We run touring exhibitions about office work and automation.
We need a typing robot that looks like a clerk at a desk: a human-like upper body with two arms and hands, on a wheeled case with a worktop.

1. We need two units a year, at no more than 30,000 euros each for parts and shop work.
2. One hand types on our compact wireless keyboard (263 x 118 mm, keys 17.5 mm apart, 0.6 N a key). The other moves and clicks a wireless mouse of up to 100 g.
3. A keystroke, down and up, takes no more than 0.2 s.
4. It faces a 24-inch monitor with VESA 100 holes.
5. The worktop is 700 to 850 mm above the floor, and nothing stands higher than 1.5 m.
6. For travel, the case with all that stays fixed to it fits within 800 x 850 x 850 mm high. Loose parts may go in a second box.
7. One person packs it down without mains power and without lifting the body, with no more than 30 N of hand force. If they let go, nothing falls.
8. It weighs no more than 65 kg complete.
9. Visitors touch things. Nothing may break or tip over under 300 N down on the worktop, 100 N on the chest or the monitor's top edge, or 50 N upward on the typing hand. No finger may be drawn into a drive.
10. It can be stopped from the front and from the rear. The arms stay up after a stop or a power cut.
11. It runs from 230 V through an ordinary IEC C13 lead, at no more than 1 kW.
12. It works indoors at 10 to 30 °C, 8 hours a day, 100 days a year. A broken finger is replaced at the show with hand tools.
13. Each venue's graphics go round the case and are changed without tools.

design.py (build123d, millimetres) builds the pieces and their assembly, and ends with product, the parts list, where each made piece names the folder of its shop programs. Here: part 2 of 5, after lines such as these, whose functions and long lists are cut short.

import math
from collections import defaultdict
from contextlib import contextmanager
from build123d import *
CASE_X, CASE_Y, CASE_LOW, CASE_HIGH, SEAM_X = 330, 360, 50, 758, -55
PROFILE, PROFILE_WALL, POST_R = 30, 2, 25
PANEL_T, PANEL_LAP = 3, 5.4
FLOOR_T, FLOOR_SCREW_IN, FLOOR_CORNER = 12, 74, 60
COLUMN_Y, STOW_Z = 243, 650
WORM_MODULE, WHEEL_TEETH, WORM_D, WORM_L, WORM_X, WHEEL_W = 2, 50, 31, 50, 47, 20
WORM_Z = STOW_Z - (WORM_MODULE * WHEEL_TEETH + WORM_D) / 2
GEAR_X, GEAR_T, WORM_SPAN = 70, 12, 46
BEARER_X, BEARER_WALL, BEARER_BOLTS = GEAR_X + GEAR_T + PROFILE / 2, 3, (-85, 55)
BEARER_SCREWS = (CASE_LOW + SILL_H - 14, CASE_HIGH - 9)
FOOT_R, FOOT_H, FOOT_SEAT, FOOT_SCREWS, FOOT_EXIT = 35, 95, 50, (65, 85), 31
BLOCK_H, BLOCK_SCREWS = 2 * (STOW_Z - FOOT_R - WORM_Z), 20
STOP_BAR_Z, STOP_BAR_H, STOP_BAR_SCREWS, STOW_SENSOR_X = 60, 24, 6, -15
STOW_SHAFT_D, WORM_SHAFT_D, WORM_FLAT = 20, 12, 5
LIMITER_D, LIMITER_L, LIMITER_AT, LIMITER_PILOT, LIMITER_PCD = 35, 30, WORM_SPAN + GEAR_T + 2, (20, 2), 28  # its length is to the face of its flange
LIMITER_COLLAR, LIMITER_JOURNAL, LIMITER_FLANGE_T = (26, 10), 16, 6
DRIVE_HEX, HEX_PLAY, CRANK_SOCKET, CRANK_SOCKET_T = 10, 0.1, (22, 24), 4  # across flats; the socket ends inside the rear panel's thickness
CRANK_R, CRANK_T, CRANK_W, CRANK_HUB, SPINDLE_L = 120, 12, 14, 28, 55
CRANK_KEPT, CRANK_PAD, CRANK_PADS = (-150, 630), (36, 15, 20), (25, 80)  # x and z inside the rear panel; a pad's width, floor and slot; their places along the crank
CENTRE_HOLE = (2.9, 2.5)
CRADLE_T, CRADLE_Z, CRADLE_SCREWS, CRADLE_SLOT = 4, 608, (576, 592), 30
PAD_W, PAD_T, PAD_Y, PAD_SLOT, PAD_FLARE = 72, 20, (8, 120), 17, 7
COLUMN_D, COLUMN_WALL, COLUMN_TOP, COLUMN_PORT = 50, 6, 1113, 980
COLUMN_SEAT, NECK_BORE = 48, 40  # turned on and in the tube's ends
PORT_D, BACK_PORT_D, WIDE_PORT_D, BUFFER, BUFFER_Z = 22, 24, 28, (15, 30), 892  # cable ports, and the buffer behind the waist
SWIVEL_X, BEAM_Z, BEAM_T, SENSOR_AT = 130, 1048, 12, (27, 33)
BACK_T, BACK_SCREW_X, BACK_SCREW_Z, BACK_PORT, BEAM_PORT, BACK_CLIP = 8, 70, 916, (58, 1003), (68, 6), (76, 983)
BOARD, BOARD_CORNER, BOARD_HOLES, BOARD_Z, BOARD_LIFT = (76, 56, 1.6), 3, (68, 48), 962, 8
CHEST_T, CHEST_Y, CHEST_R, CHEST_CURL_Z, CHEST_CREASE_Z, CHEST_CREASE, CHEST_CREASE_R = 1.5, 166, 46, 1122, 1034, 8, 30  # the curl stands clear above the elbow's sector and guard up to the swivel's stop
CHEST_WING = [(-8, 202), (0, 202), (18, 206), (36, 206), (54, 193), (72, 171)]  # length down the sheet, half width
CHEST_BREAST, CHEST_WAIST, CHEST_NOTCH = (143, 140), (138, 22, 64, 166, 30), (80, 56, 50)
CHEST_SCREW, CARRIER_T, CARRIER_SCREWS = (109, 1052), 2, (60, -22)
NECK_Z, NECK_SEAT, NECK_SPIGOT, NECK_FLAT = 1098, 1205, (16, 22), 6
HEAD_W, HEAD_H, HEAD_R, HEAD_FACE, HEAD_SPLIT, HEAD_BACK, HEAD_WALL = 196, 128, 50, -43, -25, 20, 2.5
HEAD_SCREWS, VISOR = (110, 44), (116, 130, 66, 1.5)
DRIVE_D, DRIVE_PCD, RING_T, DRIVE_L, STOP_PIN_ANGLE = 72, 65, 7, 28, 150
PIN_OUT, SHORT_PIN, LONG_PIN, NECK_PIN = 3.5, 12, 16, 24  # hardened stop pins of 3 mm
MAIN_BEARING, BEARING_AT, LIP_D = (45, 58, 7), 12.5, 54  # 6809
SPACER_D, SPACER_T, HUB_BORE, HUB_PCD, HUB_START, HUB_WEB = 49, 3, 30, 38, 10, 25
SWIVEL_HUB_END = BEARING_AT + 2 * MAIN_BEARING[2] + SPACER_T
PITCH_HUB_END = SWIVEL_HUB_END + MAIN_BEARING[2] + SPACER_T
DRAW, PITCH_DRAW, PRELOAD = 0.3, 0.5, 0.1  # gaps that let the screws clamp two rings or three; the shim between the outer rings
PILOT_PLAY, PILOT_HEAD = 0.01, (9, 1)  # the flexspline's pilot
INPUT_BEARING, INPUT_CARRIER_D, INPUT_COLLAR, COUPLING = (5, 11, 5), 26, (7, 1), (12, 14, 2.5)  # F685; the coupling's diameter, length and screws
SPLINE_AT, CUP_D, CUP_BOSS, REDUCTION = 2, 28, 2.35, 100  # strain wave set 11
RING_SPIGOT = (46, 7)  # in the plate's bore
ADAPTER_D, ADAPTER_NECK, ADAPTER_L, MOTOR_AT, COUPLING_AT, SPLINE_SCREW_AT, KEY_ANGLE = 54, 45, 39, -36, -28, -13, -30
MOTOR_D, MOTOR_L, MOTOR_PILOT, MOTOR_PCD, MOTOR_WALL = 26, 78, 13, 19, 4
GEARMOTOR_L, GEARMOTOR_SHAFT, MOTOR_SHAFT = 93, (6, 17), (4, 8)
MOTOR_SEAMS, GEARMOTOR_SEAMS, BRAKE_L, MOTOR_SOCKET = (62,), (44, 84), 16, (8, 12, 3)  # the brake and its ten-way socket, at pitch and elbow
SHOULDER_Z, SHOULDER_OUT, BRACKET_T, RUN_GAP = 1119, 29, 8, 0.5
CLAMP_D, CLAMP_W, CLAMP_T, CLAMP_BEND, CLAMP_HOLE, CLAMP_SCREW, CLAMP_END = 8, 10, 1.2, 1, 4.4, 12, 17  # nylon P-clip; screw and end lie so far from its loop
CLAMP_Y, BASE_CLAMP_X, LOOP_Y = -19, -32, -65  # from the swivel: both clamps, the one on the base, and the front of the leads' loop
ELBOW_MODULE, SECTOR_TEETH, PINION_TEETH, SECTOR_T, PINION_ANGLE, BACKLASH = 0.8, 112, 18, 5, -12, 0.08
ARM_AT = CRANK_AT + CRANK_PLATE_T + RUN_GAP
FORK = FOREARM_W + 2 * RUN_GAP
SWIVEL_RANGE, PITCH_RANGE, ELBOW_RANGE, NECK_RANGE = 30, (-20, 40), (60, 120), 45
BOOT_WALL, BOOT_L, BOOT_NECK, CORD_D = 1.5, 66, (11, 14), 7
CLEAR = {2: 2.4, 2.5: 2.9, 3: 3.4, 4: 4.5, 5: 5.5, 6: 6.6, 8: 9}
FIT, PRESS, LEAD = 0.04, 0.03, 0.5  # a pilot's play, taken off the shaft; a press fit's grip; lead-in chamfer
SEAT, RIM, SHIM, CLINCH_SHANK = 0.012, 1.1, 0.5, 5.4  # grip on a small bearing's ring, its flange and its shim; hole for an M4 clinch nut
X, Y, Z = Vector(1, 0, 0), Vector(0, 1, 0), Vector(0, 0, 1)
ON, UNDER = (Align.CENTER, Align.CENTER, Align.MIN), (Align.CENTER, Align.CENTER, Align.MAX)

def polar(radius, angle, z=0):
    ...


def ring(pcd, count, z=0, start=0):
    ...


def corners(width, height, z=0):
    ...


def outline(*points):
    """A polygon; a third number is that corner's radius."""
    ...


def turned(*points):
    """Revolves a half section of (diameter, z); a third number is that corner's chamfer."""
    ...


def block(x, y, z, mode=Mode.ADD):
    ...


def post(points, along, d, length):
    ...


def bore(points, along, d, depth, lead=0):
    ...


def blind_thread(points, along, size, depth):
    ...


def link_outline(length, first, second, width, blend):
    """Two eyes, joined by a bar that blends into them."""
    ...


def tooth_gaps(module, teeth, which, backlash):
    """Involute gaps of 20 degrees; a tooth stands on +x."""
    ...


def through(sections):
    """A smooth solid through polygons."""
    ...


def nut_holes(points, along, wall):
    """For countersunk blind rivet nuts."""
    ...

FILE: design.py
# ---------------------------------------------------------------- units, to their data sheets

STRAIN_OD = 40  # circular spline outer diameter, h7
STRAIN_W = 5  # circular spline width
STRAIN_PCD = 35  # its bolt circle
STRAIN_N = 6  # its screws, class 12.9; some makers drill 16 from size 17 up
STRAIN_HOLE = 2.9  # its screw holes
STRAIN_L = 25.8  # length over all
STRAIN_PD = 27.94  # pitch diameter of the teeth
STRAIN_BOSS = 17.5  # output boss diameter
STRAIN_BORE = 7  # output boss bore, H7
STRAIN_BPCD = 12.5  # output bolt circle
STRAIN_BN = 6  # output screws
STRAIN_BHOLE = 2.4  # output screw holes
STRAIN_P = 3.6  # how far the input hub stands above the circular spline
STRAIN_HUB = 12.5  # input hub diameter
STRAIN_SHAFT = 5  # motor shaft bore, H7
STRAIN_KEY = 0  # keyway width; 0: held by set screws alone
STRAIN_KH = 0  # keyway depth in the hub
STRAIN_SET = 2  # set screws in the hub, two at 90 degrees


def make_strain_circular_spline():
    with BuildPart() as ring:
        Cylinder(STRAIN_OD / 2, STRAIN_W, align=(Align.CENTER, Align.CENTER, Align.MIN))
        chamfer(ring.edges().filter_by(GeomType.CIRCLE), 0.01 * STRAIN_OD)
        Hole(0.501 * STRAIN_PD)  # the fine teeth (0.2 to 1 mm high) are drawn as smooth faces
        with PolarLocations(STRAIN_PCD / 2, STRAIN_N):
            Hole(STRAIN_HOLE / 2)
    return ring.part


def make_strain_flexspline():
    r, t = 0.4965 * STRAIN_PD, 0.012 * STRAIN_PD  # outside radius and wall of the cup
    low, b = STRAIN_P + STRAIN_W - STRAIN_L, STRAIN_BOSS / 2
    with BuildPart() as cup:
        with BuildSketch(Plane.XZ):
            with BuildLine():
                Polyline((0, low), (b, low), (b, low + t / 2), (r - 4 * t, low + t / 2), (r - t / 2, low + 4 * t), (r - t / 2, -t), (r, 0), (r, STRAIN_W),
                         (r - 1.5 * t, STRAIN_W), (r - 1.5 * t, -t), (r - 1.5 * t, low + 4.5 * t), (r - 4.5 * t, low + 1.5 * t), (b, low + 1.5 * t), (b, low + 7 * t), (0, low + 7 * t), close=True)
            make_face()
        revolve(axis=Axis.Z)
        Hole(STRAIN_BORE / 2)
        with PolarLocations(STRAIN_BPCD / 2, STRAIN_BN):
            Hole(STRAIN_BHOLE / 2)
    return cup.part


def make_strain_wave_generator():
    ball, mid = 0.07 * STRAIN_PD, 0.41 * STRAIN_PD  # balls of the thin bearing and their circle; its ellipse (a few tenths) isn't drawn
    up = (Align.CENTER, Align.CENTER, Align.MAX)
    with BuildPart() as plug:
        with Locations((0, 0, STRAIN_W - 0.3)):
            Cylinder(0.475 * STRAIN_PD, STRAIN_W - 0.3, align=up)
        with BuildSketch(Plane.XY.offset(STRAIN_W)):  # gap between the races, where the balls show
            Circle(mid + 0.4 * ball)
            Circle(mid - 0.4 * ball, mode=Mode.SUBTRACT)
        extrude(amount=-STRAIN_W / 2, mode=Mode.SUBTRACT)
        with Locations((0, 0, STRAIN_W / 2)):
            with PolarLocations(mid, 23):
                Sphere(ball / 2)
        with Locations((0, 0, STRAIN_W + STRAIN_P)):
            Cylinder(STRAIN_HUB / 2, STRAIN_W + STRAIN_P, align=up)
            Hole(STRAIN_SHAFT / 2)
            if STRAIN_KEY:
                with Locations((0, STRAIN_SHAFT / 4 + STRAIN_KH / 2, 0)):
                    Box(STRAIN_KEY, STRAIN_SHAFT / 2 + STRAIN_KH, 3 * (STRAIN_W + STRAIN_P), mode=Mode.SUBTRACT)
        with Locations(Location((0, -STRAIN_HUB / 4, STRAIN_W + STRAIN_P / 2), (90, 0, 0)), Location((STRAIN_HUB / 4, 0, STRAIN_W + STRAIN_P / 2), (0, 90, 0))):
            Cylinder(STRAIN_SET / 2, STRAIN_HUB / 2, mode=Mode.SUBTRACT)
    return plug.part


ESTOP_D = 22  # threaded body in the hole
ESTOP_COLLAR = 29.5  # collar diameter
ESTOP_COLLAR_H = 11  # collar height
ESTOP_HEAD = 40  # mushroom head diameter
ESTOP_HEAD_H = 19  # head height
ESTOP_RISE = 39  # head's top above the panel, without a key
ESTOP_TRAVEL = 5  # travel to the latch
ESTOP_KEY_D = 0  # lock barrel in the head, 0 for twist release
ESTOP_PANEL = 2  # panel thickness that it is drawn for
ESTOP_MAX_PANEL = 5  # thickest panel
ESTOP_NUT = 29  # fixing ring diameter
ESTOP_NUT_H = 6  # fixing ring height
ESTOP_DEEP = 47  # depth behind the panel's front, without solder tabs
ESTOP_BLOCK_W = 10  # width of one contact block
ESTOP_BLOCK_L = 38  # length of the contact blocks
ESTOP_BLOCKS = 2  # contact blocks side by side
ESTOP_SCREW = 5.5  # head of a terminal screw, turned from behind (0: solder tabs)
ESTOP_TERM_W = 0  # solder tab's width (0: screw terminals)
ESTOP_TERM_T = 0  # solder tab's thickness
ESTOP_TERM_L = 0  # solder tab's length


def make_estop_body():
    with BuildPart() as body:
        Cylinder(ESTOP_COLLAR / 2, ESTOP_COLLAR_H, align=(Align.CENTER, Align.CENTER, Align.MIN))
        fillet(body.edges().group_by(Axis.Z)[-1], 1.2)
        Cylinder(ESTOP_D / 2, ESTOP_MAX_PANEL + ESTOP_NUT_H + 2, rotation=(180, 0, 0), align=(Align.CENTER, Align.CENTER, Align.MIN))
        with Locations((0, 0, ESTOP_COLLAR_H)):
            Cylinder(0.41 * ESTOP_D + 0.15, 2 * ESTOP_TRAVEL + 2, mode=Mode.SUBTRACT)  # the head's stem slides here
    return body.part


def make_estop_head():
    with BuildPart() as head:
        with Locations((0, 0, ESTOP_RISE - ESTOP_HEAD_H / 2)):
            Cylinder(ESTOP_HEAD / 2, ESTOP_HEAD_H)
        fillet(head.edges().group_by(Axis.Z)[-1], 0.5 * ESTOP_HEAD_H)
        fillet(head.edges().group_by(Axis.Z)[0], 1.5)
        with Locations((0, 0, ESTOP_COLLAR_H - 0.8)):
            Cylinder(0.41 * ESTOP_D, ESTOP_RISE - ESTOP_COLLAR_H - 2, align=(Align.CENTER, Align.CENTER, Align.MIN))
        if ESTOP_KEY_D:
            with Locations((0, 0, ESTOP_RISE - 1)):
                Cylinder(ESTOP_KEY_D / 2, 5, align=(Align.CENTER, Align.CENTER, Align.MIN))
            with Locations((0, 0, ESTOP_RISE + 4)):
                Box(2, 0.55 * ESTOP_KEY_D, 6, mode=Mode.SUBTRACT)  # keyway
        else:
            with BuildSketch(Plane.XY.offset(ESTOP_RISE)):  # arrows that show the way to turn
                for a in (0, 120, 240):
                    SlotArc(CenterArc((0, 0), 0.19 * ESTOP_HEAD, a, 60), 0.035 * ESTOP_HEAD)
                    with Locations(Location((0.19 * ESTOP_HEAD * math.cos(math.radians(a)), 0.19 * ESTOP_HEAD * math.sin(math.radians(a)), 0), (0, 0, a + 30))):
                        RegularPolygon(0.07 * ESTOP_HEAD, 3)
            extrude(amount=-0.7, mode=Mode.SUBTRACT)
    return head.part


def make_estop_nut():
    with BuildPart() as nut:
        with Locations((0, 0, -ESTOP_PANEL - ESTOP_NUT_H / 2)):
            Cylinder(ESTOP_NUT / 2, ESTOP_NUT_H)
            with PolarLocations(ESTOP_NUT / 2, 12):
                Cylinder(0.05 * ESTOP_NUT, ESTOP_NUT_H, mode=Mode.SUBTRACT)
            Cylinder(ESTOP_D / 2, ESTOP_NUT_H, mode=Mode.SUBTRACT)
    return nut.part


def make_estop_contacts():
    top = -ESTOP_MAX_PANEL - ESTOP_NUT_H - 2
    with BuildPart() as contacts:
        with Locations((0, 0, top - 3)):
            Box(ESTOP_COLLAR, ESTOP_COLLAR, 6)  # coupling on the body's end
        fillet(contacts.edges().filter_by(Axis.Z), 2)
        with Locations((0, 0, (top - 6 - ESTOP_DEEP) / 2)):
            with GridLocations(ESTOP_BLOCK_W, 0, ESTOP_BLOCKS, 1):
                Box(ESTOP_BLOCK_W - 0.3, ESTOP_BLOCK_L, ESTOP_DEEP + top - 6)
        if ESTOP_SCREW:
            with GridLocations(ESTOP_BLOCK_W, ESTOP_BLOCK_L, ESTOP_BLOCKS, 2):
                with Locations((0, 0, 8 - ESTOP_DEEP)):
                    Box(4.5, 12, 4.5, mode=Mode.SUBTRACT)  # the wire goes in at the block's end
            with GridLocations(ESTOP_BLOCK_W, ESTOP_BLOCK_L - 10, ESTOP_BLOCKS, 2):
                with Locations((0, 0, -ESTOP_DEEP)):
                    Cylinder(ESTOP_SCREW / 2 + 0.5, 6, mode=Mode.SUBTRACT)
                with Locations((0, 0, 2.2 - ESTOP_DEEP)):
                    Cylinder(ESTOP_SCREW / 2, 2.4)  # terminal screw, sunk
                with Locations((0, 0, 1 - ESTOP_DEEP)):
                    Box(ESTOP_SCREW, 1, 1.6, mode=Mode.SUBTRACT)
        else:
            with Locations((0, 0, -ESTOP_DEEP - ESTOP_TERM_L / 2)):
                with GridLocations(ESTOP_BLOCK_W, ESTOP_BLOCK_L - 1.6 * ESTOP_TERM_W, ESTOP_BLOCKS, 2):
                    Box(ESTOP_TERM_W, ESTOP_TERM_T, ESTOP_TERM_L)
    return contacts.part


RESET_BEZEL = 29.5  # bezel diameter
RESET_BEZEL_H = 11  # bezel height
RESET_THREAD = 22  # barrel thread, major diameter
RESET_BUTTON = 22.5  # button diameter
RESET_RAISE = 0  # button's top above the bezel
RESET_TRAVEL = 4  # button travel
RESET_PANEL = 2  # panel thickness for which the nut is drawn
RESET_BLOCKS = [-10]  # x of each contact block's middle
RESET_BLOCK_L = 40  # contact block length, along y
RESET_DEPTH = 52  # depth behind the panel's front


def make_reset_barrel():
    with BuildPart() as barrel:
        with Locations((0, 0, RESET_BEZEL_H / 2)):
            Cylinder(RESET_BEZEL / 2, RESET_BEZEL_H)
        chamfer(barrel.edges().sort_by(Axis.Z)[-1], 2.2)
        with Locations((0, 0, -9)):
            Cylinder(RESET_THREAD / 2, 18)
        with Locations((0, 0, 1)):
            Cylinder(RESET_BUTTON / 2 + 0.15, 20, align=(Align.CENTER, Align.CENTER, Align.MIN), mode=Mode.SUBTRACT)
        with Locations((0, RESET_THREAD / 2, -0.8)):
            Box(3, 2.4, 1.6)  # key for the notch in the panel
    return barrel.part


def make_reset_button():
    with BuildPart() as button:
        with Locations((0, 0, 1.2 + RESET_TRAVEL)):
            Cylinder(RESET_BUTTON / 2, RESET_BEZEL_H + RESET_RAISE - 1.2 - RESET_TRAVEL, align=(Align.CENTER, Align.CENTER, Align.MIN))
        fillet(button.edges().sort_by(Axis.Z)[-1], 0.8)
    return button.part


def make_reset_nut():
    with BuildPart() as nut:
        with BuildSketch(Plane.XY.offset(-RESET_PANEL)):
            Circle(14)
            with PolarLocations(14, 12):
                Circle(1, mode=Mode.SUBTRACT)  # grips for the ring spanner
            Circle(RESET_THREAD / 2 + 0.05, mode=Mode.SUBTRACT)
        extrude(amount=-5)
    return nut.part


def make_reset_blocks():
    with BuildPart() as blocks:
        with BuildSketch(Plane.XY.offset(-14)):
            RectangleRounded(30, RESET_BLOCK_L, 2)  # collar that clips on the barrel
        extrude(amount=-10)
        with Locations((0, 0, -14)):
            Cylinder(RESET_THREAD / 2 + 0.05, 8, mode=Mode.SUBTRACT)
        with Locations(*[(x, 0, -12 - RESET_DEPTH / 2) for x in RESET_BLOCKS]):
            Box(9.6, RESET_BLOCK_L - 2, RESET_DEPTH - 24)
        with Locations(*[(x, s * (RESET_BLOCK_L / 2 - 6), -RESET_DEPTH) for x in RESET_BLOCKS for s in (-1, 1)]):
            Cylinder(3.3, 8, mode=Mode.SUBTRACT)  # terminal screws
        with Locations(*[(x, s * (RESET_BLOCK_L / 2 - 6), -RESET_DEPTH + 3) for x in RESET_BLOCKS for s in (-1, 1)]):
            Cylinder(2.8, 2.4)
            Box(6, 0.8, 1.2, align=(Align.CENTER, Align.CENTER, Align.MAX), mode=Mode.SUBTRACT)
    return blocks.part


MAINS_W = 50  # overall width
MAINS_H = 51.5  # overall height
MAINS_CORE = 31  # width of the flange without its screw lugs
MAINS_T = 3  # flange thickness
MAINS_CUT_W = 27.5  # cut-out width
MAINS_CUT_H = 47.5  # cut-out height
MAINS_CUT_R = 2  # largest corner radius of the cut-out
MAINS_SCREWS = [-20, 20]  # screws from the middle, along x; none if it snaps in
MAINS_SCREW = 3.4  # screw hole, countersunk for M3
MAINS_CLIPS = []  # sides with a snap, -1 and 1; none if it is screwed
MAINS_PANEL = 5  # panel thickness (snap-in: exact, screwed: the most)
MAINS_INLET_Y = -13.5  # middle of the inlet from the middle of the cut-out
MAINS_FUSE_Y = [0.3]  # middle of the fuse drawer; none without a fuse
MAINS_SWITCH_Y = 14  # middle of the switch
MAINS_TILT = 9  # the rocker's tilt to either side
MAINS_BEHIND = 24  # depth of the body behind the panel's outside
MAINS_TAB = 4.8  # tab width, 0.8 thick
MAINS_TAB_L = 8  # tab length


def make_mains_inlet():
    floor = MAINS_T - 16.5  # the pins stand on it
    with BuildPart() as inlet:
        with BuildSketch():
            RectangleRounded(MAINS_CORE, MAINS_H, 2)
            for x in MAINS_SCREWS:
                with Locations((x, 0)):
                    Circle(MAINS_W / 2 - abs(x))
            make_hull()
        extrude(amount=MAINS_T)
        with BuildSketch():
            RectangleRounded(MAINS_CUT_W - 0.4, MAINS_CUT_H - 0.4, MAINS_CUT_R + 0.3)
        extrude(amount=-MAINS_BEHIND)
        with BuildSketch(Plane.XY.offset(MAINS_T)):
            with Locations((0, MAINS_INLET_Y)):
                Polygon((-12.3, -8.3), (12.3, -8.3), (12.3, 3.3), (7.3, 8.3), (-7.3, 8.3), (-12.3, 3.3), align=None)
        extrude(amount=-16.5, mode=Mode.SUBTRACT)
        with Locations((-7, MAINS_INLET_Y - 2, floor - 0.5), (7, MAINS_INLET_Y - 2, floor - 0.5), (0, MAINS_INLET_Y + 2, floor - 0.5)):
            Box(2, 4, 15.5, align=(Align.CENTER, Align.CENTER, Align.MIN))
        with Locations((-7, MAINS_INLET_Y - 2, -MAINS_BEHIND), (7, MAINS_INLET_Y - 2, -MAINS_BEHIND), (0, MAINS_INLET_Y + 2, -MAINS_BEHIND), *[(x, MAINS_SWITCH_Y + y, -MAINS_BEHIND) for x in (-4, 4) for y in (-3.5, 3.5)]):
            Box(0.8, MAINS_TAB, 2 * MAINS_TAB_L)
        with Locations((0, MAINS_SWITCH_Y, MAINS_T)):
            Box(19.2, 13, 18, mode=Mode.SUBTRACT)  # the rocker's well
        for x in MAINS_SCREWS:
            with Locations((x, 0, MAINS_T)):
                CounterSinkHole(MAINS_SCREW / 2, 3.2)
        for side in MAINS_CLIPS:  # snaps that spring out behind the panel
            with BuildSketch(Plane.XZ):
                Polygon((side * (MAINS_CUT_W / 2 - 0.5), -MAINS_PANEL - 0.1), (side * (MAINS_CUT_W / 2 + 1), -MAINS_PANEL - 0.1), (side * (MAINS_CUT_W / 2 - 0.5), -MAINS_PANEL - 7), align=None)
            extrude(amount=4, both=True)
        for y in MAINS_FUSE_Y:
            with BuildSketch(Plane.XY.offset(MAINS_T)):
                with Locations((0, y)):
                    Rectangle(24, 8)
                    Rectangle(23, 7, mode=Mode.SUBTRACT)
                with Locations((0, y - 3)):
                    Rectangle(7, 2)  # notch to pull the drawer out
            extrude(amount=-1.5, mode=Mode.SUBTRACT)
    return inlet.part


def make_inlet_boot():
    """Pushed over the inlet's body, it shuts in every tab and grips the cord's sheath."""
    w, high, (neck, length) = MAINS_CUT_W - 0.4 - PRESS, MAINS_CUT_H - 0.4 - PRESS, BOOT_NECK
    with BuildPart() as boot:
        for grow, mode in ((BOOT_WALL, Mode.ADD), (0, Mode.SUBTRACT)):
            with BuildSketch(Plane.XY.offset(-PANEL_T)):
                RectangleRounded(w + 2 * grow, high + 2 * grow, MAINS_CUT_R + 0.3 + grow)
            extrude(amount=PANEL_T - BOOT_L - grow, mode=mode)
        post([(0, 0, -BOOT_L)], -Z, neck, length)
        bore([(0, 0, -BOOT_L)], -Z, CORD_D + 0.2, length)
    return boot.part


def make_mains_rocker():
    with BuildPart() as rocker:
        with BuildSketch(Plane.XZ):
            Polygon((-8.8, 3.2), (0, 1.8), (8.8, 3.2), (8.2, -3), (-8.2, -3), align=None)
        extrude(amount=6.3, both=True)
    return rocker.part.moved(Location((0, MAINS_SWITCH_Y, MAINS_T - 1), (0, -MAINS_TILT, 0)))


# ---------------------------------------------------------------- winding gear

BEARER_NUTS = [(0, PROFILE / 2, z) for z in BEARER_SCREWS]


def bearer_tube(side):
    """The gear plate's screws go in through a wide hole, and clamp the far wall."""
    low = CASE_LOW + FLOOR_T
    with BuildPart() as bearer:
        with BuildSketch(Plane.XY.offset(low)):
            Rectangle(PROFILE, PROFILE)
            Rectangle(PROFILE - 2 * BEARER_WALL, PROFILE - 2 * BEARER_WALL, mode=Mode.SUBTRACT)
        extrude(amount=CASE_HIGH - low)
        points = [(side * PROFILE / 2, 0, STOW_Z + z) for z in BEARER_BOLTS]
        bore(points, -X * side, CLEAR[6], PROFILE)
        bore(points, -X * side, 12, PROFILE / 2)
        nut_holes(BEARER_NUTS, -Y, BEARER_WALL)
    return bearer.part


def make_right_bearer():
    return bearer_tube(-1)


def make_left_bearer():
    return bearer_tube(1)


BEARER_Y = CASE_Y - 1.5 * PROFILE
GEAR_SCREWS = [*[(i * (WORM_SPAN + GEAR_T / 2), WORM_Z - STOW_Z + j * BLOCK_SCREWS) for i in (-1, 1) for j in (-1, 1)],
               *[(FOOT_R + GEAR_T / 2, STOP_BAR_Z + j * STOP_BAR_SCREWS) for j in (-1, 1)]]
GEAR_FRONT = -WORM_SPAN - GEAR_T - 4
STOW_BEARING, WORM_BEARING, NECK_BEARING, ELBOW_BEARING, ROD_BEARING = (20, 37, 9), (12, 28, 8), (20, 32, 7), (8, 16, 5), (5, 11, 5)


def gear_plate(hand):
    """Its inner face is on top; x points to the rear (hand 1) or to the front."""
    rear, low = BEARER_Y + PROFILE / 2 - COLUMN_Y, WORM_Z - STOW_Z - BLOCK_H / 2 - 2
    shape = [(rear, low, 4), (rear, STOP_BAR_Z + 16, 4), (20, STOP_BAR_Z + 16, 12), (GEAR_FRONT, 0, 30), (GEAR_FRONT, low, 8)]
    with BuildPart() as plate:
        extrude(outline(*[(hand * x, y, r) for x, y, r in shape]), amount=GEAR_T, dir=-Z)
        bore([(0, 0, 0)], -Z, STOW_BEARING[1], STOW_BEARING[2], LEAD)
        bore([(0, 0, 0)], -Z, STOW_BEARING[1] - 5, GEAR_T)
        bore([(hand * x, y, 0) for x, y in GEAR_SCREWS], -Z, CLEAR[5], GEAR_T)
        bore([(hand * (BEARER_Y - COLUMN_Y), z, 0) for z in BEARER_BOLTS], -Z, 6, GEAR_T)
        blind_thread([(hand * GEAR_FRONT, z - STOW_Z, -GEAR_T / 2) for z in CRADLE_SCREWS], X * hand, 5, 13)
    return plate.part


def make_right_gear_plate():
    return gear_plate(1)


def make_left_gear_plate():
    return gear_plate(-1)


FOREARM_X = SWIVEL_X + SHOULDER_OUT + ARM_AT - FORK / 2
CRADLE_BACK, CRADLE_W, CRADLE_LOW = COLUMN_Y + GEAR_FRONT, GEAR_X + GEAR_T, CRADLE_SCREWS[0] - 10
CRADLE_HOLES = [(s * (GEAR_X + GEAR_T / 2), CRADLE_BACK, z) for s in (-1, 1) for z in CRADLE_SCREWS]


def fork(middle, slot):
    """The corners of a fork that opens to the front, from its outer prong to its inner one."""
    front, end = PAD_Y[0], PAD_Y[1] - 14
    prong = [(PAD_W / 2, front, 3), (slot / 2 + PAD_FLARE, front, 2), (slot / 2, front + 2 * PAD_FLARE, 6), (slot / 2, end, 6)]
    return [(middle + x, y, r) for x, y, r in prong] + [(middle - x, y, r) for x, y, r in prong[::-1]]


def cradle_plan(back):
    half = [(CRADLE_W, back), (CRADLE_W, CRADLE_BACK - 14, 4), (FOREARM_X + PAD_W / 2, PAD_Y[1] + 14, 10), *fork(FOREARM_X, CRADLE_SLOT), (FOREARM_X - PAD_W / 2, PAD_Y[1] - 14, 12), (CRADLE_W - 20, PAD_Y[1] + 8, 20)]
    return outline(*half, *[(-p[0], *p[1:]) for p in half[::-1]])


def make_arm_cradle():
    t, y, z = CRADLE_T, CRADLE_BACK, CRADLE_Z
    with BuildPart() as cradle:
        extrude(Pos(Z=z) * cradle_plan(y - 2 * t - 1), amount=t, dir=-Z)
        extrude(Plane.YZ * outline((y - 2 * t - 1, z), (y, z, 2 * t), (y, CRADLE_LOW), (y - t, CRADLE_LOW), (y - t, z - t, t), (y - 2 * t - 1, z - t)), amount=CRADLE_W, both=True)
        bore(CRADLE_HOLES, -Y, CLEAR[5], t)
    return cradle.part


def make_cradle_pad():
    """Closed-cell polyethylene; its slot is 1 narrower than the forearm."""
    with BuildPart() as pad:
        extrude(outline((PAD_W / 2, PAD_Y[1], 3), *fork(0, PAD_SLOT), (-PAD_W / 2, PAD_Y[1], 3)), amount=PAD_T, dir=Z)
    return pad.part


def make_worm_block():
    with BuildPart() as bar:
        Box(2 * GEAR_X, BLOCK_H, GEAR_T, align=UNDER)
        bore([(WORM_X, 0, 0)], -Z, WORM_BEARING[1], WORM_BEARING[2], LEAD)
        bore([(WORM_X, 0, 0)], -Z, WORM_BEARING[1] - 5, GEAR_T)
        for end in (-1, 1):
            blind_thread([(end * GEAR_X, j * BLOCK_SCREWS, -GEAR_T / 2) for j in (-1, 1)], -X * end, 5, 11)
    return bar.part


def make_stop_bar():
    with BuildPart() as bar:
        Box(2 * GEAR_X, STOP_BAR_H, GEAR_T, align=UNDER)
        bore([(STOW_SENSOR_X, 0, 0)], -Z, 5, GEAR_T)
        for end in (-1, 1):
            blind_thread([(end * GEAR_X, j * STOP_BAR_SCREWS, -GEAR_T / 2) for j in (-1, 1)], -X * end, 5, 11)
    return bar.part


STOW_KEY, WORM_KEY = (6, 100, 18, 3.5), (4, 40, 0, 2.5)  # DIN 6885: size, length, middle, depth in the shaft


def key_shape(key, d, play=0):
    size, length, middle, depth = key
    with BuildSketch(Plane.YZ.offset(d / 2 - depth)) as sketch:
        with Locations((0, middle)):
            SlotOverall(length + play, size, rotation=90)
    return sketch.sketch


def hub_keyway(key, d, z):
    block((0, d / 2 + key[0] - key[3] + 0.3), (-key[0] / 2, key[0] / 2), z, Mode.SUBTRACT)


def make_stow_key():
    with BuildPart() as key:
        extrude(key_shape(STOW_KEY, STOW_SHAFT_D), amount=STOW_KEY[0])
    return key.part


def make_worm_key():
    with BuildPart() as key:
        extrude(key_shape(WORM_KEY, WORM_SHAFT_D), amount=WORM_KEY[0])
    return key.part


def make_stow_shaft():
    d, end = STOW_SHAFT_D, GEAR_X + STOW_BEARING[2]
    with BuildPart() as shaft:
        turned((0, -end), (d, -end, 1), (d, -GEAR_X), (d + 4, -GEAR_X), (d + 4, -FOOT_R), (d, -FOOT_R), (d, end, 1), (CENTRE_HOLE[0], end), (0, end - CENTRE_HOLE[1]))
        extrude(key_shape(STOW_KEY, d, 0.2), amount=d, mode=Mode.SUBTRACT)
    return shaft.part


WORM_SHAFT_END = LIMITER_AT + LIMITER_L - LIMITER_FLANGE_T


def make_worm_shaft():
    d, start, end = WORM_SHAFT_D, -WORM_SPAN - WORM_BEARING[2], WORM_SHAFT_END
    with BuildPart() as shaft:
        turned((0, start), (d, start, LEAD), (d, -WORM_SPAN), (d + 4, -WORM_SPAN), (d + 4, -WORM_L / 2), (d, -WORM_L / 2), (d, end, LEAD), (CENTRE_HOLE[0], end), (0, end - CENTRE_HOLE[1]))
        extrude(key_shape(WORM_KEY, d, 0.2), amount=d, mode=Mode.SUBTRACT)
        block((WORM_FLAT, d), (-d, d), (LIMITER_AT, end), Mode.SUBTRACT)
    return shaft.part


def make_worm_spacer():
    with BuildPart() as spacer:
        turned((WORM_SHAFT_D + 0.2, 0), (WORM_SHAFT_D + 4, 0, 0.3), (WORM_SHAFT_D + 4, WORM_SPAN - WORM_L / 2, 0.3), (WORM_SHAFT_D + 0.2, WORM_SPAN - WORM_L / 2))
    return spacer.part


def make_worm():
    m, r, lead = WORM_MODULE, WORM_D / 2, math.pi * WORM_MODULE
    half = lambda depth: lead / 4 + 0.08 + depth * math.tan(math.radians(20))
    groove = Plane.XZ * outline(*[(r + depth, side * half(depth)) for depth, side in ((-1.25 * m, -1), (1.1 * m, -1), (1.1 * m, 1), (-1.25 * m, 1))])
    turn = Solid.sweep(groove.face(), Wire([Edge.make_helix(lead, lead, r)]), is_frenet=True)
    with BuildPart() as worm:
        Cylinder(r + m, WORM_L)
        for k in range(-5, 5):
            add(Pos(Z=k * lead) * turn, mode=Mode.SUBTRACT)
        Hole(WORM_SHAFT_D / 2)
        hub_keyway(WORM_KEY, WORM_SHAFT_D, (-WORM_L, WORM_L))
    return worm.part


def make_worm_wheel():
    m, r = WORM_MODULE, WORM_MODULE * WHEEL_TEETH / 2
    twist = math.degrees(WHEEL_W / 2 * m / WORM_D / r)
    with BuildSketch() as teeth:
        add(Rot(Z=180 / WHEEL_TEETH) * Face(Wire.make_circle(r + m)))
        add(tooth_gaps(m, WHEEL_TEETH, range(WHEEL_TEETH), 0.16), mode=Mode.SUBTRACT)
    with BuildPart() as wheel:
        add(Solid.make_loft([Pos(Z=WORM_X + k * WHEEL_W / 2) * Rot(Z=k * twist) * teeth.face().outer_wire() for k in (-1, 1)], ruled=True))
        turned((0, FOOT_R), (40, FOOT_R), (40, GEAR_X - 2, 1), (STOW_SHAFT_D + 4, GEAR_X - 2), (STOW_SHAFT_D + 4, GEAR_X), (0, GEAR_X))
        bore([(0, 0, FOOT_R)], Z, STOW_SHAFT_D, GEAR_X)
        hub_keyway(STOW_KEY, STOW_SHAFT_D, (FOOT_R, GEAR_X))
    return wheel.part


LIMITER_SET = Vector(LIMITER_COLLAR[0] / 2, 0, LIMITER_COLLAR[1] / 2)


def make_limiter_hub():
    """Collar, setting nut and the case of its balls and disc springs, whose inside is left out"""
    (collar, nut), case, end = LIMITER_COLLAR, LIMITER_L - LIMITER_FLANGE_T, LIMITER_L + LIMITER_PILOT[1]
    with BuildPart() as hub:
        turned((WORM_SHAFT_D, 0, LEAD), (collar, 0, LEAD), (collar, nut), (LIMITER_D - 3, nut, LEAD), (LIMITER_D - 3, nut + 5), (LIMITER_D, nut + 5, LEAD), (LIMITER_D, case, LEAD),
               (LIMITER_JOURNAL, case), (LIMITER_JOURNAL, end), (0, end), (0, case + 1), (WORM_SHAFT_D, case + 1))
        bore([LIMITER_SET], -X, 4, collar / 2)
    return hub.part


def make_limiter_flange():
    (pilot, high), low, inside = LIMITER_PILOT, LIMITER_L - LIMITER_FLANGE_T, LIMITER_JOURNAL + FIT
    with BuildPart() as flange:
        turned((inside, low), (LIMITER_D, low, LEAD), (LIMITER_D, LIMITER_L), (pilot, LIMITER_L), (pilot, LIMITER_L + high, 0.3), (inside, LIMITER_L + high))
        bore(ring(LIMITER_PCD, 6, LIMITER_L), -Z, 2.5, LIMITER_FLANGE_T - 1)
    return flange.part


def hexagon_hole(length):
    """Broached for the crank's spindle."""
    with BuildSketch() as hole:
        RegularPolygon((DRIVE_HEX + HEX_PLAY) / 2, 6, major_radius=False)
    extrude(hole.sketch, amount=length, mode=Mode.SUBTRACT)


def crank_socket_blank():
    (d, length), (pilot, deep), hole = CRANK_SOCKET, LIMITER_PILOT, DRIVE_HEX + HEX_PLAY
    with BuildPart() as blank:
        turned((pilot + FIT, 0, 0.3), (LIMITER_D, 0, 0.3), (LIMITER_D, CRANK_SOCKET_T, 0.3), (d, CRANK_SOCKET_T), (d, length, LEAD), (hole, length, 1.5), (hole, deep + 0.3), (pilot + FIT, deep + 0.3))
        bore(ring(LIMITER_PCD, 6), Z, CLEAR[2.5], CRANK_SOCKET_T)
    return blank.part


def make_crank_socket():
    with BuildPart() as boss:
        add(crank_socket_blank())
        hexagon_hole(CRANK_SOCKET[1])
    return boss.part


def crank_blank():
    with BuildPart() as blank:
        extrude(link_outline(CRANK_R, CRANK_HUB, 18, CRANK_W, 20), amount=CRANK_T)
        bore([(0, 0, CRANK_T)], -Z, DRIVE_HEX + HEX_PLAY, CRANK_T, 1)
        bore([(CRANK_R, 0, 0)], Z, 6, CRANK_T)
        bore([(0, CRANK_HUB / 2, CRANK_T / 2)], -Y, 5, CRANK_HUB / 2)
    return blank.part

def make_winding_crank():
    with BuildPart() as crank:
        add(crank_blank())
        hexagon_hole(CRANK_T)
    return crank.part


def make_crank_spindle():
    """Cut from bright hexagon bar."""
    with BuildPart() as spindle:
        with BuildSketch():
            RegularPolygon(DRIVE_HEX / 2, 6, major_radius=False)
        extrude(amount=SPINDLE_L)
    return spindle.part


def make_crank_pad():
    """Closed-cell polyethylene; the crank lies on y = 0, in a slot that is 1 narrower than it."""
    (width, floor, depth), slot = CRANK_PAD, (CRANK_W - 1) / 2
    half = [(width / 2, -floor), (width / 2, depth, 3), (slot + 3, depth, 2), (slot, depth - 6, 6), (slot, 0)]
    with BuildPart() as pad:
        extrude(outline(*half, *[(-p[0], *p[1:]) for p in half[::-1]]), amount=PAD_T, dir=Z)
    return pad.part


def make_crank_handle():
    with BuildPart() as handle:
        turned((0, -10), (6, -10, 0.6), (6, 0), (12, 0), (12, 6), (18, 30), (18, 55, 3), (0, 55))
    return handle.part


def make_column_foot():
    """About the stowing shaft; the column stands toward -x."""
    r = FOOT_R
    with BuildPart() as foot:
        with BuildSketch():
            Circle(r)
            Rectangle(FOOT_H, 2 * r, align=(Align.MAX, Align.CENTER))
        extrude(amount=r, both=True)
        bore([(0, 0, r)], -Z, STOW_SHAFT_D, 2 * r, LEAD)
        hub_keyway(STOW_KEY, STOW_SHAFT_D, (-r, r))
        bore([(-FOOT_H, 0, 0)], X, COLUMN_SEAT, FOOT_H - FOOT_SEAT, 0.3)
        bore([(-FOOT_H, 0, 0)], X, 38, FOOT_H - FOOT_EXIT + 15)
        bore([(-FOOT_EXIT, r, 0)], -Y, WIDE_PORT_D, r - 8, 1)  # the harness leaves here
        bore([(-x, 0, r) for x in FOOT_SCREWS], -Z, CLEAR[5], r)
    return foot.part


# ---------------------------------------------------------------- torso and head

NECK_SCREW_Z = NECK_Z + 8


def make_column():
    """Foot and beam each sit on a turned seat, against its shoulder."""
    r, seat, inside = COLUMN_D / 2, COLUMN_SEAT - FIT, COLUMN_D - 2 * COLUMN_WALL
    low, foot, beam = STOW_Z + FOOT_SEAT + 0.5, STOW_Z + FOOT_H, BEAM_Z - BEAM_T
    with BuildPart() as column:
        turned((inside, low), (seat, low, 1), (seat, foot), (COLUMN_D, foot), (COLUMN_D, beam), (seat, beam), (seat, COLUMN_TOP, 1),
               (NECK_BORE, COLUMN_TOP, LEAD), (NECK_BORE, NECK_Z - 1), (inside, NECK_Z - 1))
        bore([(r, 0, STOW_Z + z) for z in FOOT_SCREWS], -X, 5, r / 2)
        bore([(0, -r, BUFFER_Z)], Y, 4, r / 2)
        bore([(0, r, BACK_SCREW_Z)], -Y, 5, r / 2)
        for side in (-1, 1):
            bore([(side * r, 0, COLUMN_PORT)], -X * side, PORT_D, r / 2)
            bore([(0, side * r, BEAM_Z - BEAM_T / 2)], -Y * side, 5, r / 2)
            bore([(0, side * r, NECK_SCREW_Z)], -Y * side, CLEAR[4], r / 2)
    return column.part


BACK_Y = COLUMN_D / 2 + BACK_T / 2


def make_beam():
    r = DRIVE_D / 2
    with BuildPart() as beam:
        with BuildSketch():
            SlotCenterToCenter(2 * SWIVEL_X, DRIVE_D)
            with Locations(*[(s * (SWIVEL_X + SENSOR_AT[0]), SENSOR_AT[1]) for s in (-1, 1)]):
                Circle(9)
            fillet([v for v in vertices() if abs(v.X) > SWIVEL_X + 1 and v.Y > 1 and abs(math.hypot(abs(v.X) - SWIVEL_X, v.Y) - r) < 0.01], 6)
        extrude(amount=-BEAM_T)
        bore([(0, 0, 0)], -Z, COLUMN_SEAT, BEAM_T, LEAD)
        for s in (-1, 1):
            bore([X * s * SWIVEL_X], -Z, RING_SPIGOT[0], BEAM_T, LEAD)
            bore([p + X * s * SWIVEL_X for p in ring(DRIVE_PCD, 6, 0, 30)], -Z, CLEAR[3], BEAM_T)
            bore([(s * (SWIVEL_X + SENSOR_AT[0]), SENSOR_AT[1], 0)], -Z, 5, BEAM_T)
            bore([(s * BACK_SCREW_X, BACK_Y, 0)], -Z, CLEAR[4], BEAM_T)
            bore([(s * CARRIER_SCREWS[0], CARRIER_SCREWS[1], 0)], -Z, 4, BEAM_T)
            bore([(s * (BEAM_PORT[0] + CLAMP_SCREW), CLAMP_Y, 0)], -Z, 4, BEAM_T)
            bore([(0, s * r, -BEAM_T / 2)], -Y * s, CLEAR[5], r / 2)
            bore([(s * BEAM_PORT[0], BEAM_PORT[1], 0)], -Z, WIDE_PORT_D, BEAM_T, LEAD)  # cables to the shoulder
    return beam.part


def make_back_plate():
    high = BEAM_Z - BEAM_T
    half = [(86, high), (86, 977, 20), (20, BACK_SCREW_Z - 16, 12)]
    with BuildPart() as plate:
        extrude(outline(*half, *[(-p[0], *p[1:]) for p in half[::-1]]), amount=BACK_T, dir=Z)
        bore([(0, BACK_SCREW_Z, 0)], Z, CLEAR[5], BACK_T)
        bore([p + Y * BOARD_Z for p in corners(*BOARD_HOLES)], Z, 3, BACK_T)
        bore([(s * BACK_PORT[0], BACK_PORT[1], 0) for s in (-1, 1)], Z, BACK_PORT_D, BACK_T)
        blind_thread([(s * BACK_SCREW_X, high, BACK_T / 2) for s in (-1, 1)], -Y, 4, 10)
    return plate.part


def make_finger_board():
    with BuildPart() as board:
        with BuildSketch():
            RectangleRounded(*BOARD[:2], BOARD_CORNER)
        extrude(amount=BOARD[2])
        bore(corners(*BOARD_HOLES), Z, 3.2, BOARD[2])
    return board.part


CHEST_CURL = math.pi / 2 * (CHEST_R - CHEST_T / 2)
CHEST_CREASE_AT = CHEST_CURL + CHEST_CURL_Z - CHEST_CREASE_Z
CHEST_BENDS = [(0, CHEST_R - CHEST_T, 90), (CHEST_CREASE_AT, CHEST_CREASE_R, CHEST_CREASE)]  # where each starts, inner radius, angle


def chest_point(x, s, w):
    """Where a point of the flat cover lies: x across, s down from the shoulder, w in from its outer face."""
    point = Vector(x, s, w)
    for start, radius, angle in CHEST_BENDS[::-1]:
        turn = min((s - start) / (radius + CHEST_T / 2), math.radians(angle))
        if turn > 0:
            centre = Vector(0, start, radius + CHEST_T)
            point = centre + (point - Y * (turn * (radius + CHEST_T / 2)) - centre).rotate(Axis.X, math.degrees(turn))
    return Vector(x, CHEST_Y + CHEST_R - point.Y, CHEST_CURL_Z + CHEST_R - point.Z)


def chest_edge():
    """The cover's edge in the flat, from the wing's tip down to the waist."""
    wide, drop, narrow, length, radius = CHEST_WAIST
    with BuildLine() as edge:
        Spline(*[(x, s) for s, x in CHEST_WING], (CHEST_BREAST[0], CHEST_CURL + 43), (CHEST_BREAST[1], CHEST_CREASE_AT))
        Line((CHEST_BREAST[1], CHEST_CREASE_AT), (wide, CHEST_CREASE_AT + drop))
        FilletPolyline((wide, CHEST_CREASE_AT + drop), (narrow, CHEST_CREASE_AT + length), (0, CHEST_CREASE_AT + length), radius=radius)
    return edge.wire()


def chest_notch(s):
    """Half the width of the neck's notch."""
    top, low, depth = CHEST_NOTCH
    return top + (low - top) * (s - CHEST_WING[0][0]) / (depth - CHEST_WING[0][0])


def make_chest_cover():
    edge = chest_edge()
    half = lambda s: edge.intersect(Axis((0, s, 0), X)).vertices()[0].X
    cut = lambda s, x, w=(-2, CHEST_T + 2): [chest_point(i * x, s, k) for i, k in ((-1, w[0]), (1, w[0]), (1, w[1]), (-1, w[1]))]

    def strip(a, b):
        sides = [[chest_point(0, s, w) for s in (a, (a + b) / 2, b)] for w in (0, CHEST_T)]
        bent = (sides[0][1] * 2 - sides[0][0] - sides[0][2]).length > 0.001
        return Face(Wire([Edge.make_three_point_arc(*side) if bent else Edge.make_line(*side[::2]) for side in sides] + [Edge.make_line(sides[0][k], sides[1][k]) for k in (0, 2)]))

    crease_end = CHEST_CREASE_AT + math.radians(CHEST_CREASE) * (CHEST_CREASE_R + CHEST_T / 2)
    marks = [CHEST_WING[0][0] + 0.01, 0, CHEST_CURL, CHEST_CREASE_AT, crease_end]
    with BuildSketch() as flat:
        with BuildLine():
            add([edge, edge.mirror(Plane.YZ)])
            Line((-CHEST_WING[0][1], CHEST_WING[0][0]), (CHEST_WING[0][1], CHEST_WING[0][0]))
        make_face()
        with Locations((0, crease_end)):
            Rectangle(500, 500, align=(Align.CENTER, Align.MIN), mode=Mode.INTERSECT)
    origin = chest_point(0, crease_end, 0)
    waist = Plane(origin, x_dir=X, z_dir=chest_point(0, crease_end, 1) - origin)
    with BuildPart() as cover:
        for (a, b), count in zip(zip(marks, marks[1:]), (2, 12, 8, 2)):
            with BuildPart():
                extrude(strip(a, b), amount=2 * CHEST_WING[0][1], both=True)
                add(through([cut(s, half(s)) for s in (a + (b - a) * k / count for k in range(count + 1))]), mode=Mode.INTERSECT)
        extrude(waist * Pos(Y=-crease_end) * flat.sketch, amount=CHEST_T, dir=waist.z_dir)
        add(through([cut(s, chest_notch(s)) for s in (marks[0] - 2 + (CHEST_NOTCH[2] - marks[0] + 2) * k / 8 for k in range(9))]), mode=Mode.SUBTRACT)
        bore([(s * CHEST_SCREW[0], CHEST_Y - 1, CHEST_SCREW[1]) for s in (-1, 1)], Y, CLEAR[4], CHEST_T + 2)
    return cover.part


CARRIER_Z = BEAM_Z - BEAM_T - CARRIER_T
CARRIER_FRONT, CARRIER_HIGH, CARRIER_W = CHEST_Y + CHEST_T - COLUMN_Y, CHEST_SCREW[1] - CARRIER_Z + 9, CHEST_SCREW[0] + 9


def carrier_plan(front):
    half = [(CARRIER_W, front), (CARRIER_W, -48, 4), (CARRIER_SCREWS[0] + 14, -40, 8), (CARRIER_SCREWS[0] + 10, -12, 4), (CARRIER_SCREWS[0] - 10, -12, 4), (30, -46, 8)]
    return outline(*half, *[(-p[0], *p[1:]) for p in half[::-1]])


def make_chest_carrier():
    t, y = CARRIER_T, CARRIER_FRONT
    with BuildPart() as carrier:
        extrude(carrier_plan(y + 2 * t + 1), amount=t, dir=Z)
        extrude(Plane.YZ * outline((y + 2 * t + 1, 0), (y + 2 * t + 1, t), (y + t, t, t), (y + t, CARRIER_HIGH), (y, CARRIER_HIGH), (y, 0, 2 * t)), amount=CARRIER_W, both=True)
        bore([(s * CARRIER_SCREWS[0], CARRIER_SCREWS[1], 0) for s in (-1, 1)], Z, CLEAR[4], t)
        bore([(s * CHEST_SCREW[0], y, CHEST_SCREW[1] - CARRIER_Z) for s in (-1, 1)], Y, CLINCH_SHANK, t)
    return carrier.part


NECK_BEARINGS, NECK_SET = 33, 12
NECK_HIGH = NECK_BEARINGS + 2 * NECK_BEARING[2]
WIDE_WASHER = (3.2, 9, 0.8)
NECK_KEEPERS = [polar(19.2, angle, NECK_HIGH) for angle in (210, 330)]  # two washers keep the outer rings, which slide in
NECK_STOPS, NECK_PIN_Z = [polar(20.5, 90 + s * (NECK_RANGE + 11), NECK_HIGH) for s in (-1, 1)], NECK_HIGH + 2.2  # met 3 degrees past the range


def make_neck_housing():
    spigot, seat, high = NECK_BORE - FIT, COLUMN_TOP - NECK_Z, NECK_HIGH
    with BuildPart() as housing:
        turned((MOTOR_PILOT, 0), (spigot, 0, 1), (spigot, seat), (COLUMN_D, seat), (COLUMN_D, high, 1), (NECK_BEARING[1], high, 0.3), (NECK_BEARING[1], NECK_BEARINGS),
               (28, NECK_BEARINGS), (28, MOTOR_WALL), (MOTOR_PILOT, MOTOR_WALL))
        bore(ring(MOTOR_PCD, 4, 0, 45), Z, CLEAR[2.5], MOTOR_WALL)
        for side in (-1, 1):
            bore([(0, side * spigot / 2, NECK_SCREW_Z - NECK_Z)], -Y * side, 4, 9)
        bore([(spigot / 2, 0, NECK_SET)], -X, 4.5, 9)
        bore(NECK_STOPS, -Z, 3 - PRESS, SHORT_PIN - PIN_OUT + 0.7)
        blind_thread(NECK_KEEPERS, -Z, 3, 7)
    return housing.part


def make_neck_shaft():
    seat, collar, (d, length) = NECK_SEAT - NECK_Z, NECK_BEARINGS + 2 * NECK_BEARING[2], NECK_SPIGOT
    with BuildPart() as shaft:
        turned((0, 8), (13, 8, LEAD), (13, NECK_BEARINGS - 1), (NECK_BEARING[0] + SEAT, NECK_BEARINGS - 1, LEAD), (NECK_BEARING[0] + SEAT, collar), (23, collar), (23, seat, LEAD), (d, seat), (d, seat + length, 1), (0, seat + length))
        bore([(0, 0, 8)], Z, GEARMOTOR_SHAFT[0], 12)
        bore([(6.5, 0, NECK_SET)], -X, 3, 6.5)
        bore([(0, d, NECK_PIN_Z)], -Y, 3 - PRESS, 2 * d)
        block((NECK_FLAT, d), (-d, d), (seat + 3, seat + length), Mode.SUBTRACT)
    return shaft.part


def head_solid(inset, start, end):
    """The head's outer body, or what lies so far inside it; z points to the rear."""
    with BuildPart() as head:
        with BuildSketch(Plane.XY.offset(HEAD_FACE + inset)):
            RectangleRounded(HEAD_W - 2 * inset, HEAD_H - 2 * inset, HEAD_R - inset)
        extrude(amount=HEAD_BACK - HEAD_FACE - 2 * inset)
        fillet(edges().group_by(Axis.Z)[0], 10 - inset)
        fillet(edges().group_by(Axis.Z)[-1], 30 - inset)
        block((-HEAD_W, HEAD_W), (-HEAD_H, HEAD_H), (start, end), Mode.INTERSECT)
    return head.part


def visor_shape(play):
    top, low, high = VISOR[0] / 2 + play, VISOR[1] / 2 + play, VISOR[2] / 2 + play
    return Pos(Z=HEAD_FACE) * outline((-top, -high, 7), (top, -high, 7), (low, high, 7), (-low, high, 7))


def make_head_front():
    """y points down."""
    with BuildPart() as shell:
        add(head_solid(0, HEAD_FACE, HEAD_SPLIT))
        add(head_solid(HEAD_WALL + 0.3, HEAD_SPLIT - 3, HEAD_SPLIT + 4))
        add(head_solid(HEAD_WALL, HEAD_FACE, HEAD_SPLIT - 3), mode=Mode.SUBTRACT)
        add(head_solid(2 * HEAD_WALL, HEAD_SPLIT - 4, HEAD_SPLIT + 5), mode=Mode.SUBTRACT)
        extrude(visor_shape(3), amount=VISOR[3] + HEAD_WALL, dir=Z)
        extrude(visor_shape(0.2), amount=VISOR[3], dir=Z, mode=Mode.SUBTRACT)
        post(corners(*HEAD_SCREWS, HEAD_FACE + VISOR[3] + 0.5), Z, 8, HEAD_BACK - HEAD_WALL - HEAD_FACE - VISOR[3] - 0.5)
        bore(corners(*HEAD_SCREWS, HEAD_BACK - HEAD_WALL), -Z, 2.3, 12)
    return shell.part


def make_head_back():
    d, length = NECK_SPIGOT
    with BuildPart() as shell:
        add(head_solid(0, HEAD_SPLIT, HEAD_BACK))
        add(head_solid(HEAD_WALL, HEAD_SPLIT - 1, HEAD_BACK), mode=Mode.SUBTRACT)
        post([(0, HEAD_H / 2, 0)], -Y, d + 8, length + 4)
        block((-1.5, 1.5), (HEAD_H / 2 - length - 4, HEAD_H / 2 - 22), (0, HEAD_BACK - 2))
        bore([(0, HEAD_H / 2, 0)], -Y, d + 0.3, length + 1, 1)
        block((NECK_FLAT + 0.15, d / 2 + 1), (HEAD_H / 2 - length - 1, HEAD_H / 2 - 4), (-6, 6))
        bore(corners(*HEAD_SCREWS, HEAD_BACK), -Z, 3.2, HEAD_WALL + 1)
    return shell.part


def make_visor():
    with BuildPart() as visor:
        extrude(visor_shape(0), amount=VISOR[3], dir=Z)
    return visor.part


# ---------------------------------------------------------------- shoulder drive

BEARING_END = BEARING_AT + 2 * MAIN_BEARING[2]
WAVE_END = SPLINE_AT - STRAIN_W - STRAIN_P
CUP_END = WAVE_END + STRAIN_L
INPUT_HIGH = WAVE_END - INPUT_COLLAR[1]
INPUT_LOW = INPUT_HIGH - 2 * INPUT_BEARING[2] - 1
COUPLING_TOP, CARRIER_SET = INPUT_LOW - SHIM, polar(-ADAPTER_D / 2, KEY_ANGLE, INPUT_LOW + 3.5)
COUPLING_SCREWS = (COUPLING_TOP - COUPLING[2], COUPLING_TOP - COUPLING[1] + COUPLING[2])
PIN_ANGLES = {hand: STOP_PIN_ANGLE + hand * (180 + PINION_ANGLE - STOP_PIN_ANGLE) for hand in (-1, 1)}  # one hole for each hand, opposite the pinion


def make_drive_housing():
    """Its lip clamps the outer rings on the spline ring's pilot; the six screws take 0.6 N m."""
    low, lip = RING_T + DRAW, BEARING_END + PRELOAD / 2
    with BuildPart() as housing:
        turned((MAIN_BEARING[1], low, LEAD), (DRIVE_D, low, LEAD), (DRIVE_D, DRIVE_L, LEAD), (LIP_D, DRIVE_L), (LIP_D, lip), (MAIN_BEARING[1], lip))
        blind_thread(ring(DRIVE_PCD, 6, low), Z, 3, 8)
        bore([polar(DRIVE_PCD / 2, angle, DRIVE_L) for angle in PIN_ANGLES.values()], -Z, 3 - PRESS, LONG_PIN - PIN_OUT + 0.7)
    return housing.part


def make_spline_ring():
    """Its spigot centres the drive on the plate; its one 40 H7 bore centres both the circular spline and the motor's adapter."""
    pilot, seat, spigot, low = MAIN_BEARING[1] - FIT, BEARING_AT - PRELOAD / 2, RING_SPIGOT[0] - FIT, -RING_SPIGOT[1]
    with BuildPart() as body:
        turned((STRAIN_OD, low, LEAD), (spigot, low, LEAD), (spigot, 0), (DRIVE_D - 1, 0, 0.3), (DRIVE_D - 1, RING_T, 0.3), (pilot, RING_T), (pilot, seat, LEAD), (LIP_D - 1, seat), (LIP_D - 1, RING_T),
               (CUP_D + 2, RING_T), (CUP_D + 2, SPLINE_AT), (STRAIN_OD, SPLINE_AT))
        bore(ring(DRIVE_PCD, 6), Z, CLEAR[3], RING_T)
        bore(ring(STRAIN_PCD, 6), Z, 2.5, RING_T)
    return body.part


def hub(end):
    """It ends short of its last spacer, so that what it carries clamps the inner rings. The pilot's hole is reamed in one chucking with the bearing seat."""
    d = MAIN_BEARING[0]
    with BuildPart() as body:
        turned((0, CUP_END), (CUP_D + 3, CUP_END), (CUP_D + 3, HUB_START, LEAD), (SPACER_D, HUB_START, 0.3), (SPACER_D, BEARING_AT), (d, BEARING_AT), (d, end, LEAD),
               (HUB_BORE, end, LEAD), (HUB_BORE, HUB_WEB), (0, HUB_WEB))
        bore([(0, 0, HUB_WEB)], -Z, STRAIN_BORE - PRESS, HUB_WEB - CUP_END)
        bore(ring(STRAIN_BPCD, 6, CUP_END), Z, 2, HUB_WEB - CUP_END)
        blind_thread(ring(HUB_PCD, 6, end, 30), -Z, 2.5, 7)
    return body.part


def make_swivel_hub():
    return hub(SWIVEL_HUB_END - DRAW)


def make_pitch_hub():
    return hub(PITCH_HUB_END - PITCH_DRAW)


def make_pilot_pin():
    """Pressed through the hub's web, it centres the flexspline by its 7 H7 bore."""
    d, tip, top = STRAIN_BORE - PILOT_PLAY, CUP_END - CUP_BOSS, HUB_WEB + PILOT_HEAD[1]
    with BuildPart() as pin:
        turned((0, tip), (d, tip, 0.3), (d, HUB_WEB), (PILOT_HEAD[0], HUB_WEB), (PILOT_HEAD[0], top), (0, top))
    return pin.part


def make_hub_spacer():
    with BuildPart() as spacer:
        turned((MAIN_BEARING[0] + FIT, 0), (SPACER_D - FIT, 0), (SPACER_D - FIT, SPACER_T, 0.3), (MAIN_BEARING[0] + FIT, SPACER_T, 0.3))
    return spacer.part


def make_motor_adapter():
    """Its nose enters the spline ring and seats on the circular spline; its neck is clear of the plate."""
    nose, seat, neck, step = STRAIN_OD - FIT / 2, SPLINE_AT - STRAIN_W, -RING_SPIGOT[1] - RUN_GAP, -BEAM_T - RUN_GAP
    with BuildPart() as adapter:
        turned((nose, seat, 0.3), (nose, neck), (ADAPTER_NECK, neck, LEAD), (ADAPTER_NECK, step), (ADAPTER_D, step, LEAD), (ADAPTER_D, -ADAPTER_L, LEAD), (MOTOR_D + 0.2, -ADAPTER_L), (MOTOR_D + 0.2, MOTOR_AT),
               (MOTOR_PILOT, MOTOR_AT), (MOTOR_PILOT, MOTOR_AT + MOTOR_WALL), (INPUT_CARRIER_D - 2, MOTOR_AT + MOTOR_WALL), (INPUT_CARRIER_D - 2, INPUT_LOW + RIM),
               (INPUT_CARRIER_D, INPUT_LOW + RIM), (INPUT_CARRIER_D, seat - 1, 0.3), (CUP_D + 1, seat - 1), (CUP_D + 1, seat))
        bore(ring(STRAIN_PCD, 6, -ADAPTER_L), Z, CLEAR[2.5], ADAPTER_L)
        bore(ring(STRAIN_PCD, 6, -ADAPTER_L), Z, 5, ADAPTER_L + SPLINE_SCREW_AT)
        bore(ring(MOTOR_PCD, 4, MOTOR_AT, 45 + KEY_ANGLE), Z, CLEAR[2.5], MOTOR_WALL)
        bore([polar(ADAPTER_D / 2, KEY_ANGLE, COUPLING_AT)], -polar(1, KEY_ANGLE), 8, ADAPTER_D / 2)  # for the coupling's key
        bore([CARRIER_SET], polar(1, KEY_ANGLE), 4, ADAPTER_D / 2)
    return adapter.part


def make_input_carrier():
    """Its two bearings centre the wave generator and take its thrust, so that the motor only turns it."""
    d, seat, low, high = INPUT_CARRIER_D - FIT / 2, INPUT_BEARING[1] - SEAT, INPUT_LOW + RIM, INPUT_HIGH - RIM
    with BuildPart() as carrier:
        turned((seat, low, 0.2), (d, low, 0.3), (d, high, 0.3), (seat, high, 0.2))
    return carrier.part


def make_input_shaft():
    """The wave generator sits on its collar."""
    d, low = STRAIN_SHAFT, COUPLING_TOP - 2 * COUPLING[2]
    with BuildPart() as shaft:
        turned((0, low), (d, low, 0.3), (d, INPUT_HIGH), (INPUT_COLLAR[0], INPUT_HIGH), (INPUT_COLLAR[0], WAVE_END), (d, WAVE_END), (d, SPLINE_AT, 0.3), (0, SPLINE_AT))
    return shaft.part


def make_coupling():
    """The slits that let it flex are drawn as grooves"""
    d, length, screw = COUPLING
    middle, low = COUPLING_TOP - length / 2, COUPLING_TOP - length
    slits = [p for z in (middle - 1.2, middle, middle + 1.2) for p in ((d, z - 0.2), (d - 3, z - 0.2), (d - 3, z + 0.2), (d, z + 0.2))]
    with BuildPart() as coupling:
        turned((MOTOR_SHAFT[0], low), (d, low, 0.3), *slits, (d, COUPLING_TOP, 0.3), (STRAIN_SHAFT, COUPLING_TOP), (STRAIN_SHAFT, middle), (MOTOR_SHAFT[0], middle))
        bore([(d / 2, 0, z) for z in COUPLING_SCREWS], -X, screw, d / 2)
    return coupling.part


def motor_case(length, steps, shaft):
    """Its face is at z = 0; steps are the seams between gearhead, motor and encoder."""
    seams = [p for z in steps for p in ((MOTOR_D, -z + 0.4), (MOTOR_D - 1, -z + 0.4), (MOTOR_D - 1, -z - 0.4), (MOTOR_D, -z - 0.4))]
    with BuildPart() as case:
        turned((shaft + 0.1, -12), (shaft + 0.1, 1.5), (MOTOR_PILOT, 1.5, 0.3), (MOTOR_PILOT, 0), (MOTOR_D, 0, 0.3), *seams, (MOTOR_D, -length + 6), (MOTOR_D - 4, -length + 6),
               (MOTOR_D - 4, -length, 1), (0, -length), (0, -12))
        bore(ring(MOTOR_PCD, 4, 0, 45), -Z, 2.5, 5)
    return case.part


def motor_shaft(d, length):
    with BuildPart() as shaft:
        turned((0, -12), (d, -12), (d, length, 0.3), (0, length))
        block((d / 2 - 0.5, d), (-d, d), (4, length), Mode.SUBTRACT)
    return shaft.part


TAG_L, MOTOR_TAGS = 12, [polar(6.5, angle, -MOTOR_L) for angle in (90, 270)]


def make_servomotor():
    with BuildPart() as motor:
        add(motor_case(MOTOR_L, MOTOR_SEAMS, MOTOR_SHAFT[0]))
        post(MOTOR_TAGS, -Z, 3, TAG_L)  # its two terminals, in their sleeves
    return motor.part


def make_servomotor_shaft():
    return motor_shaft(*MOTOR_SHAFT)


def make_gearmotor():
    return motor_case(GEARMOTOR_L, GEARMOTOR_SEAMS, GEARMOTOR_SHAFT[0])


def make_gearmotor_shaft():
    return motor_shaft(*GEARMOTOR_SHAFT)


def motor_socket(seams):
    """The middle of its floor; it opens toward +x."""
    return Vector(MOTOR_D / 2 - MOTOR_SOCKET[2], 0, -seams[-1] - BRAKE_L / 2)
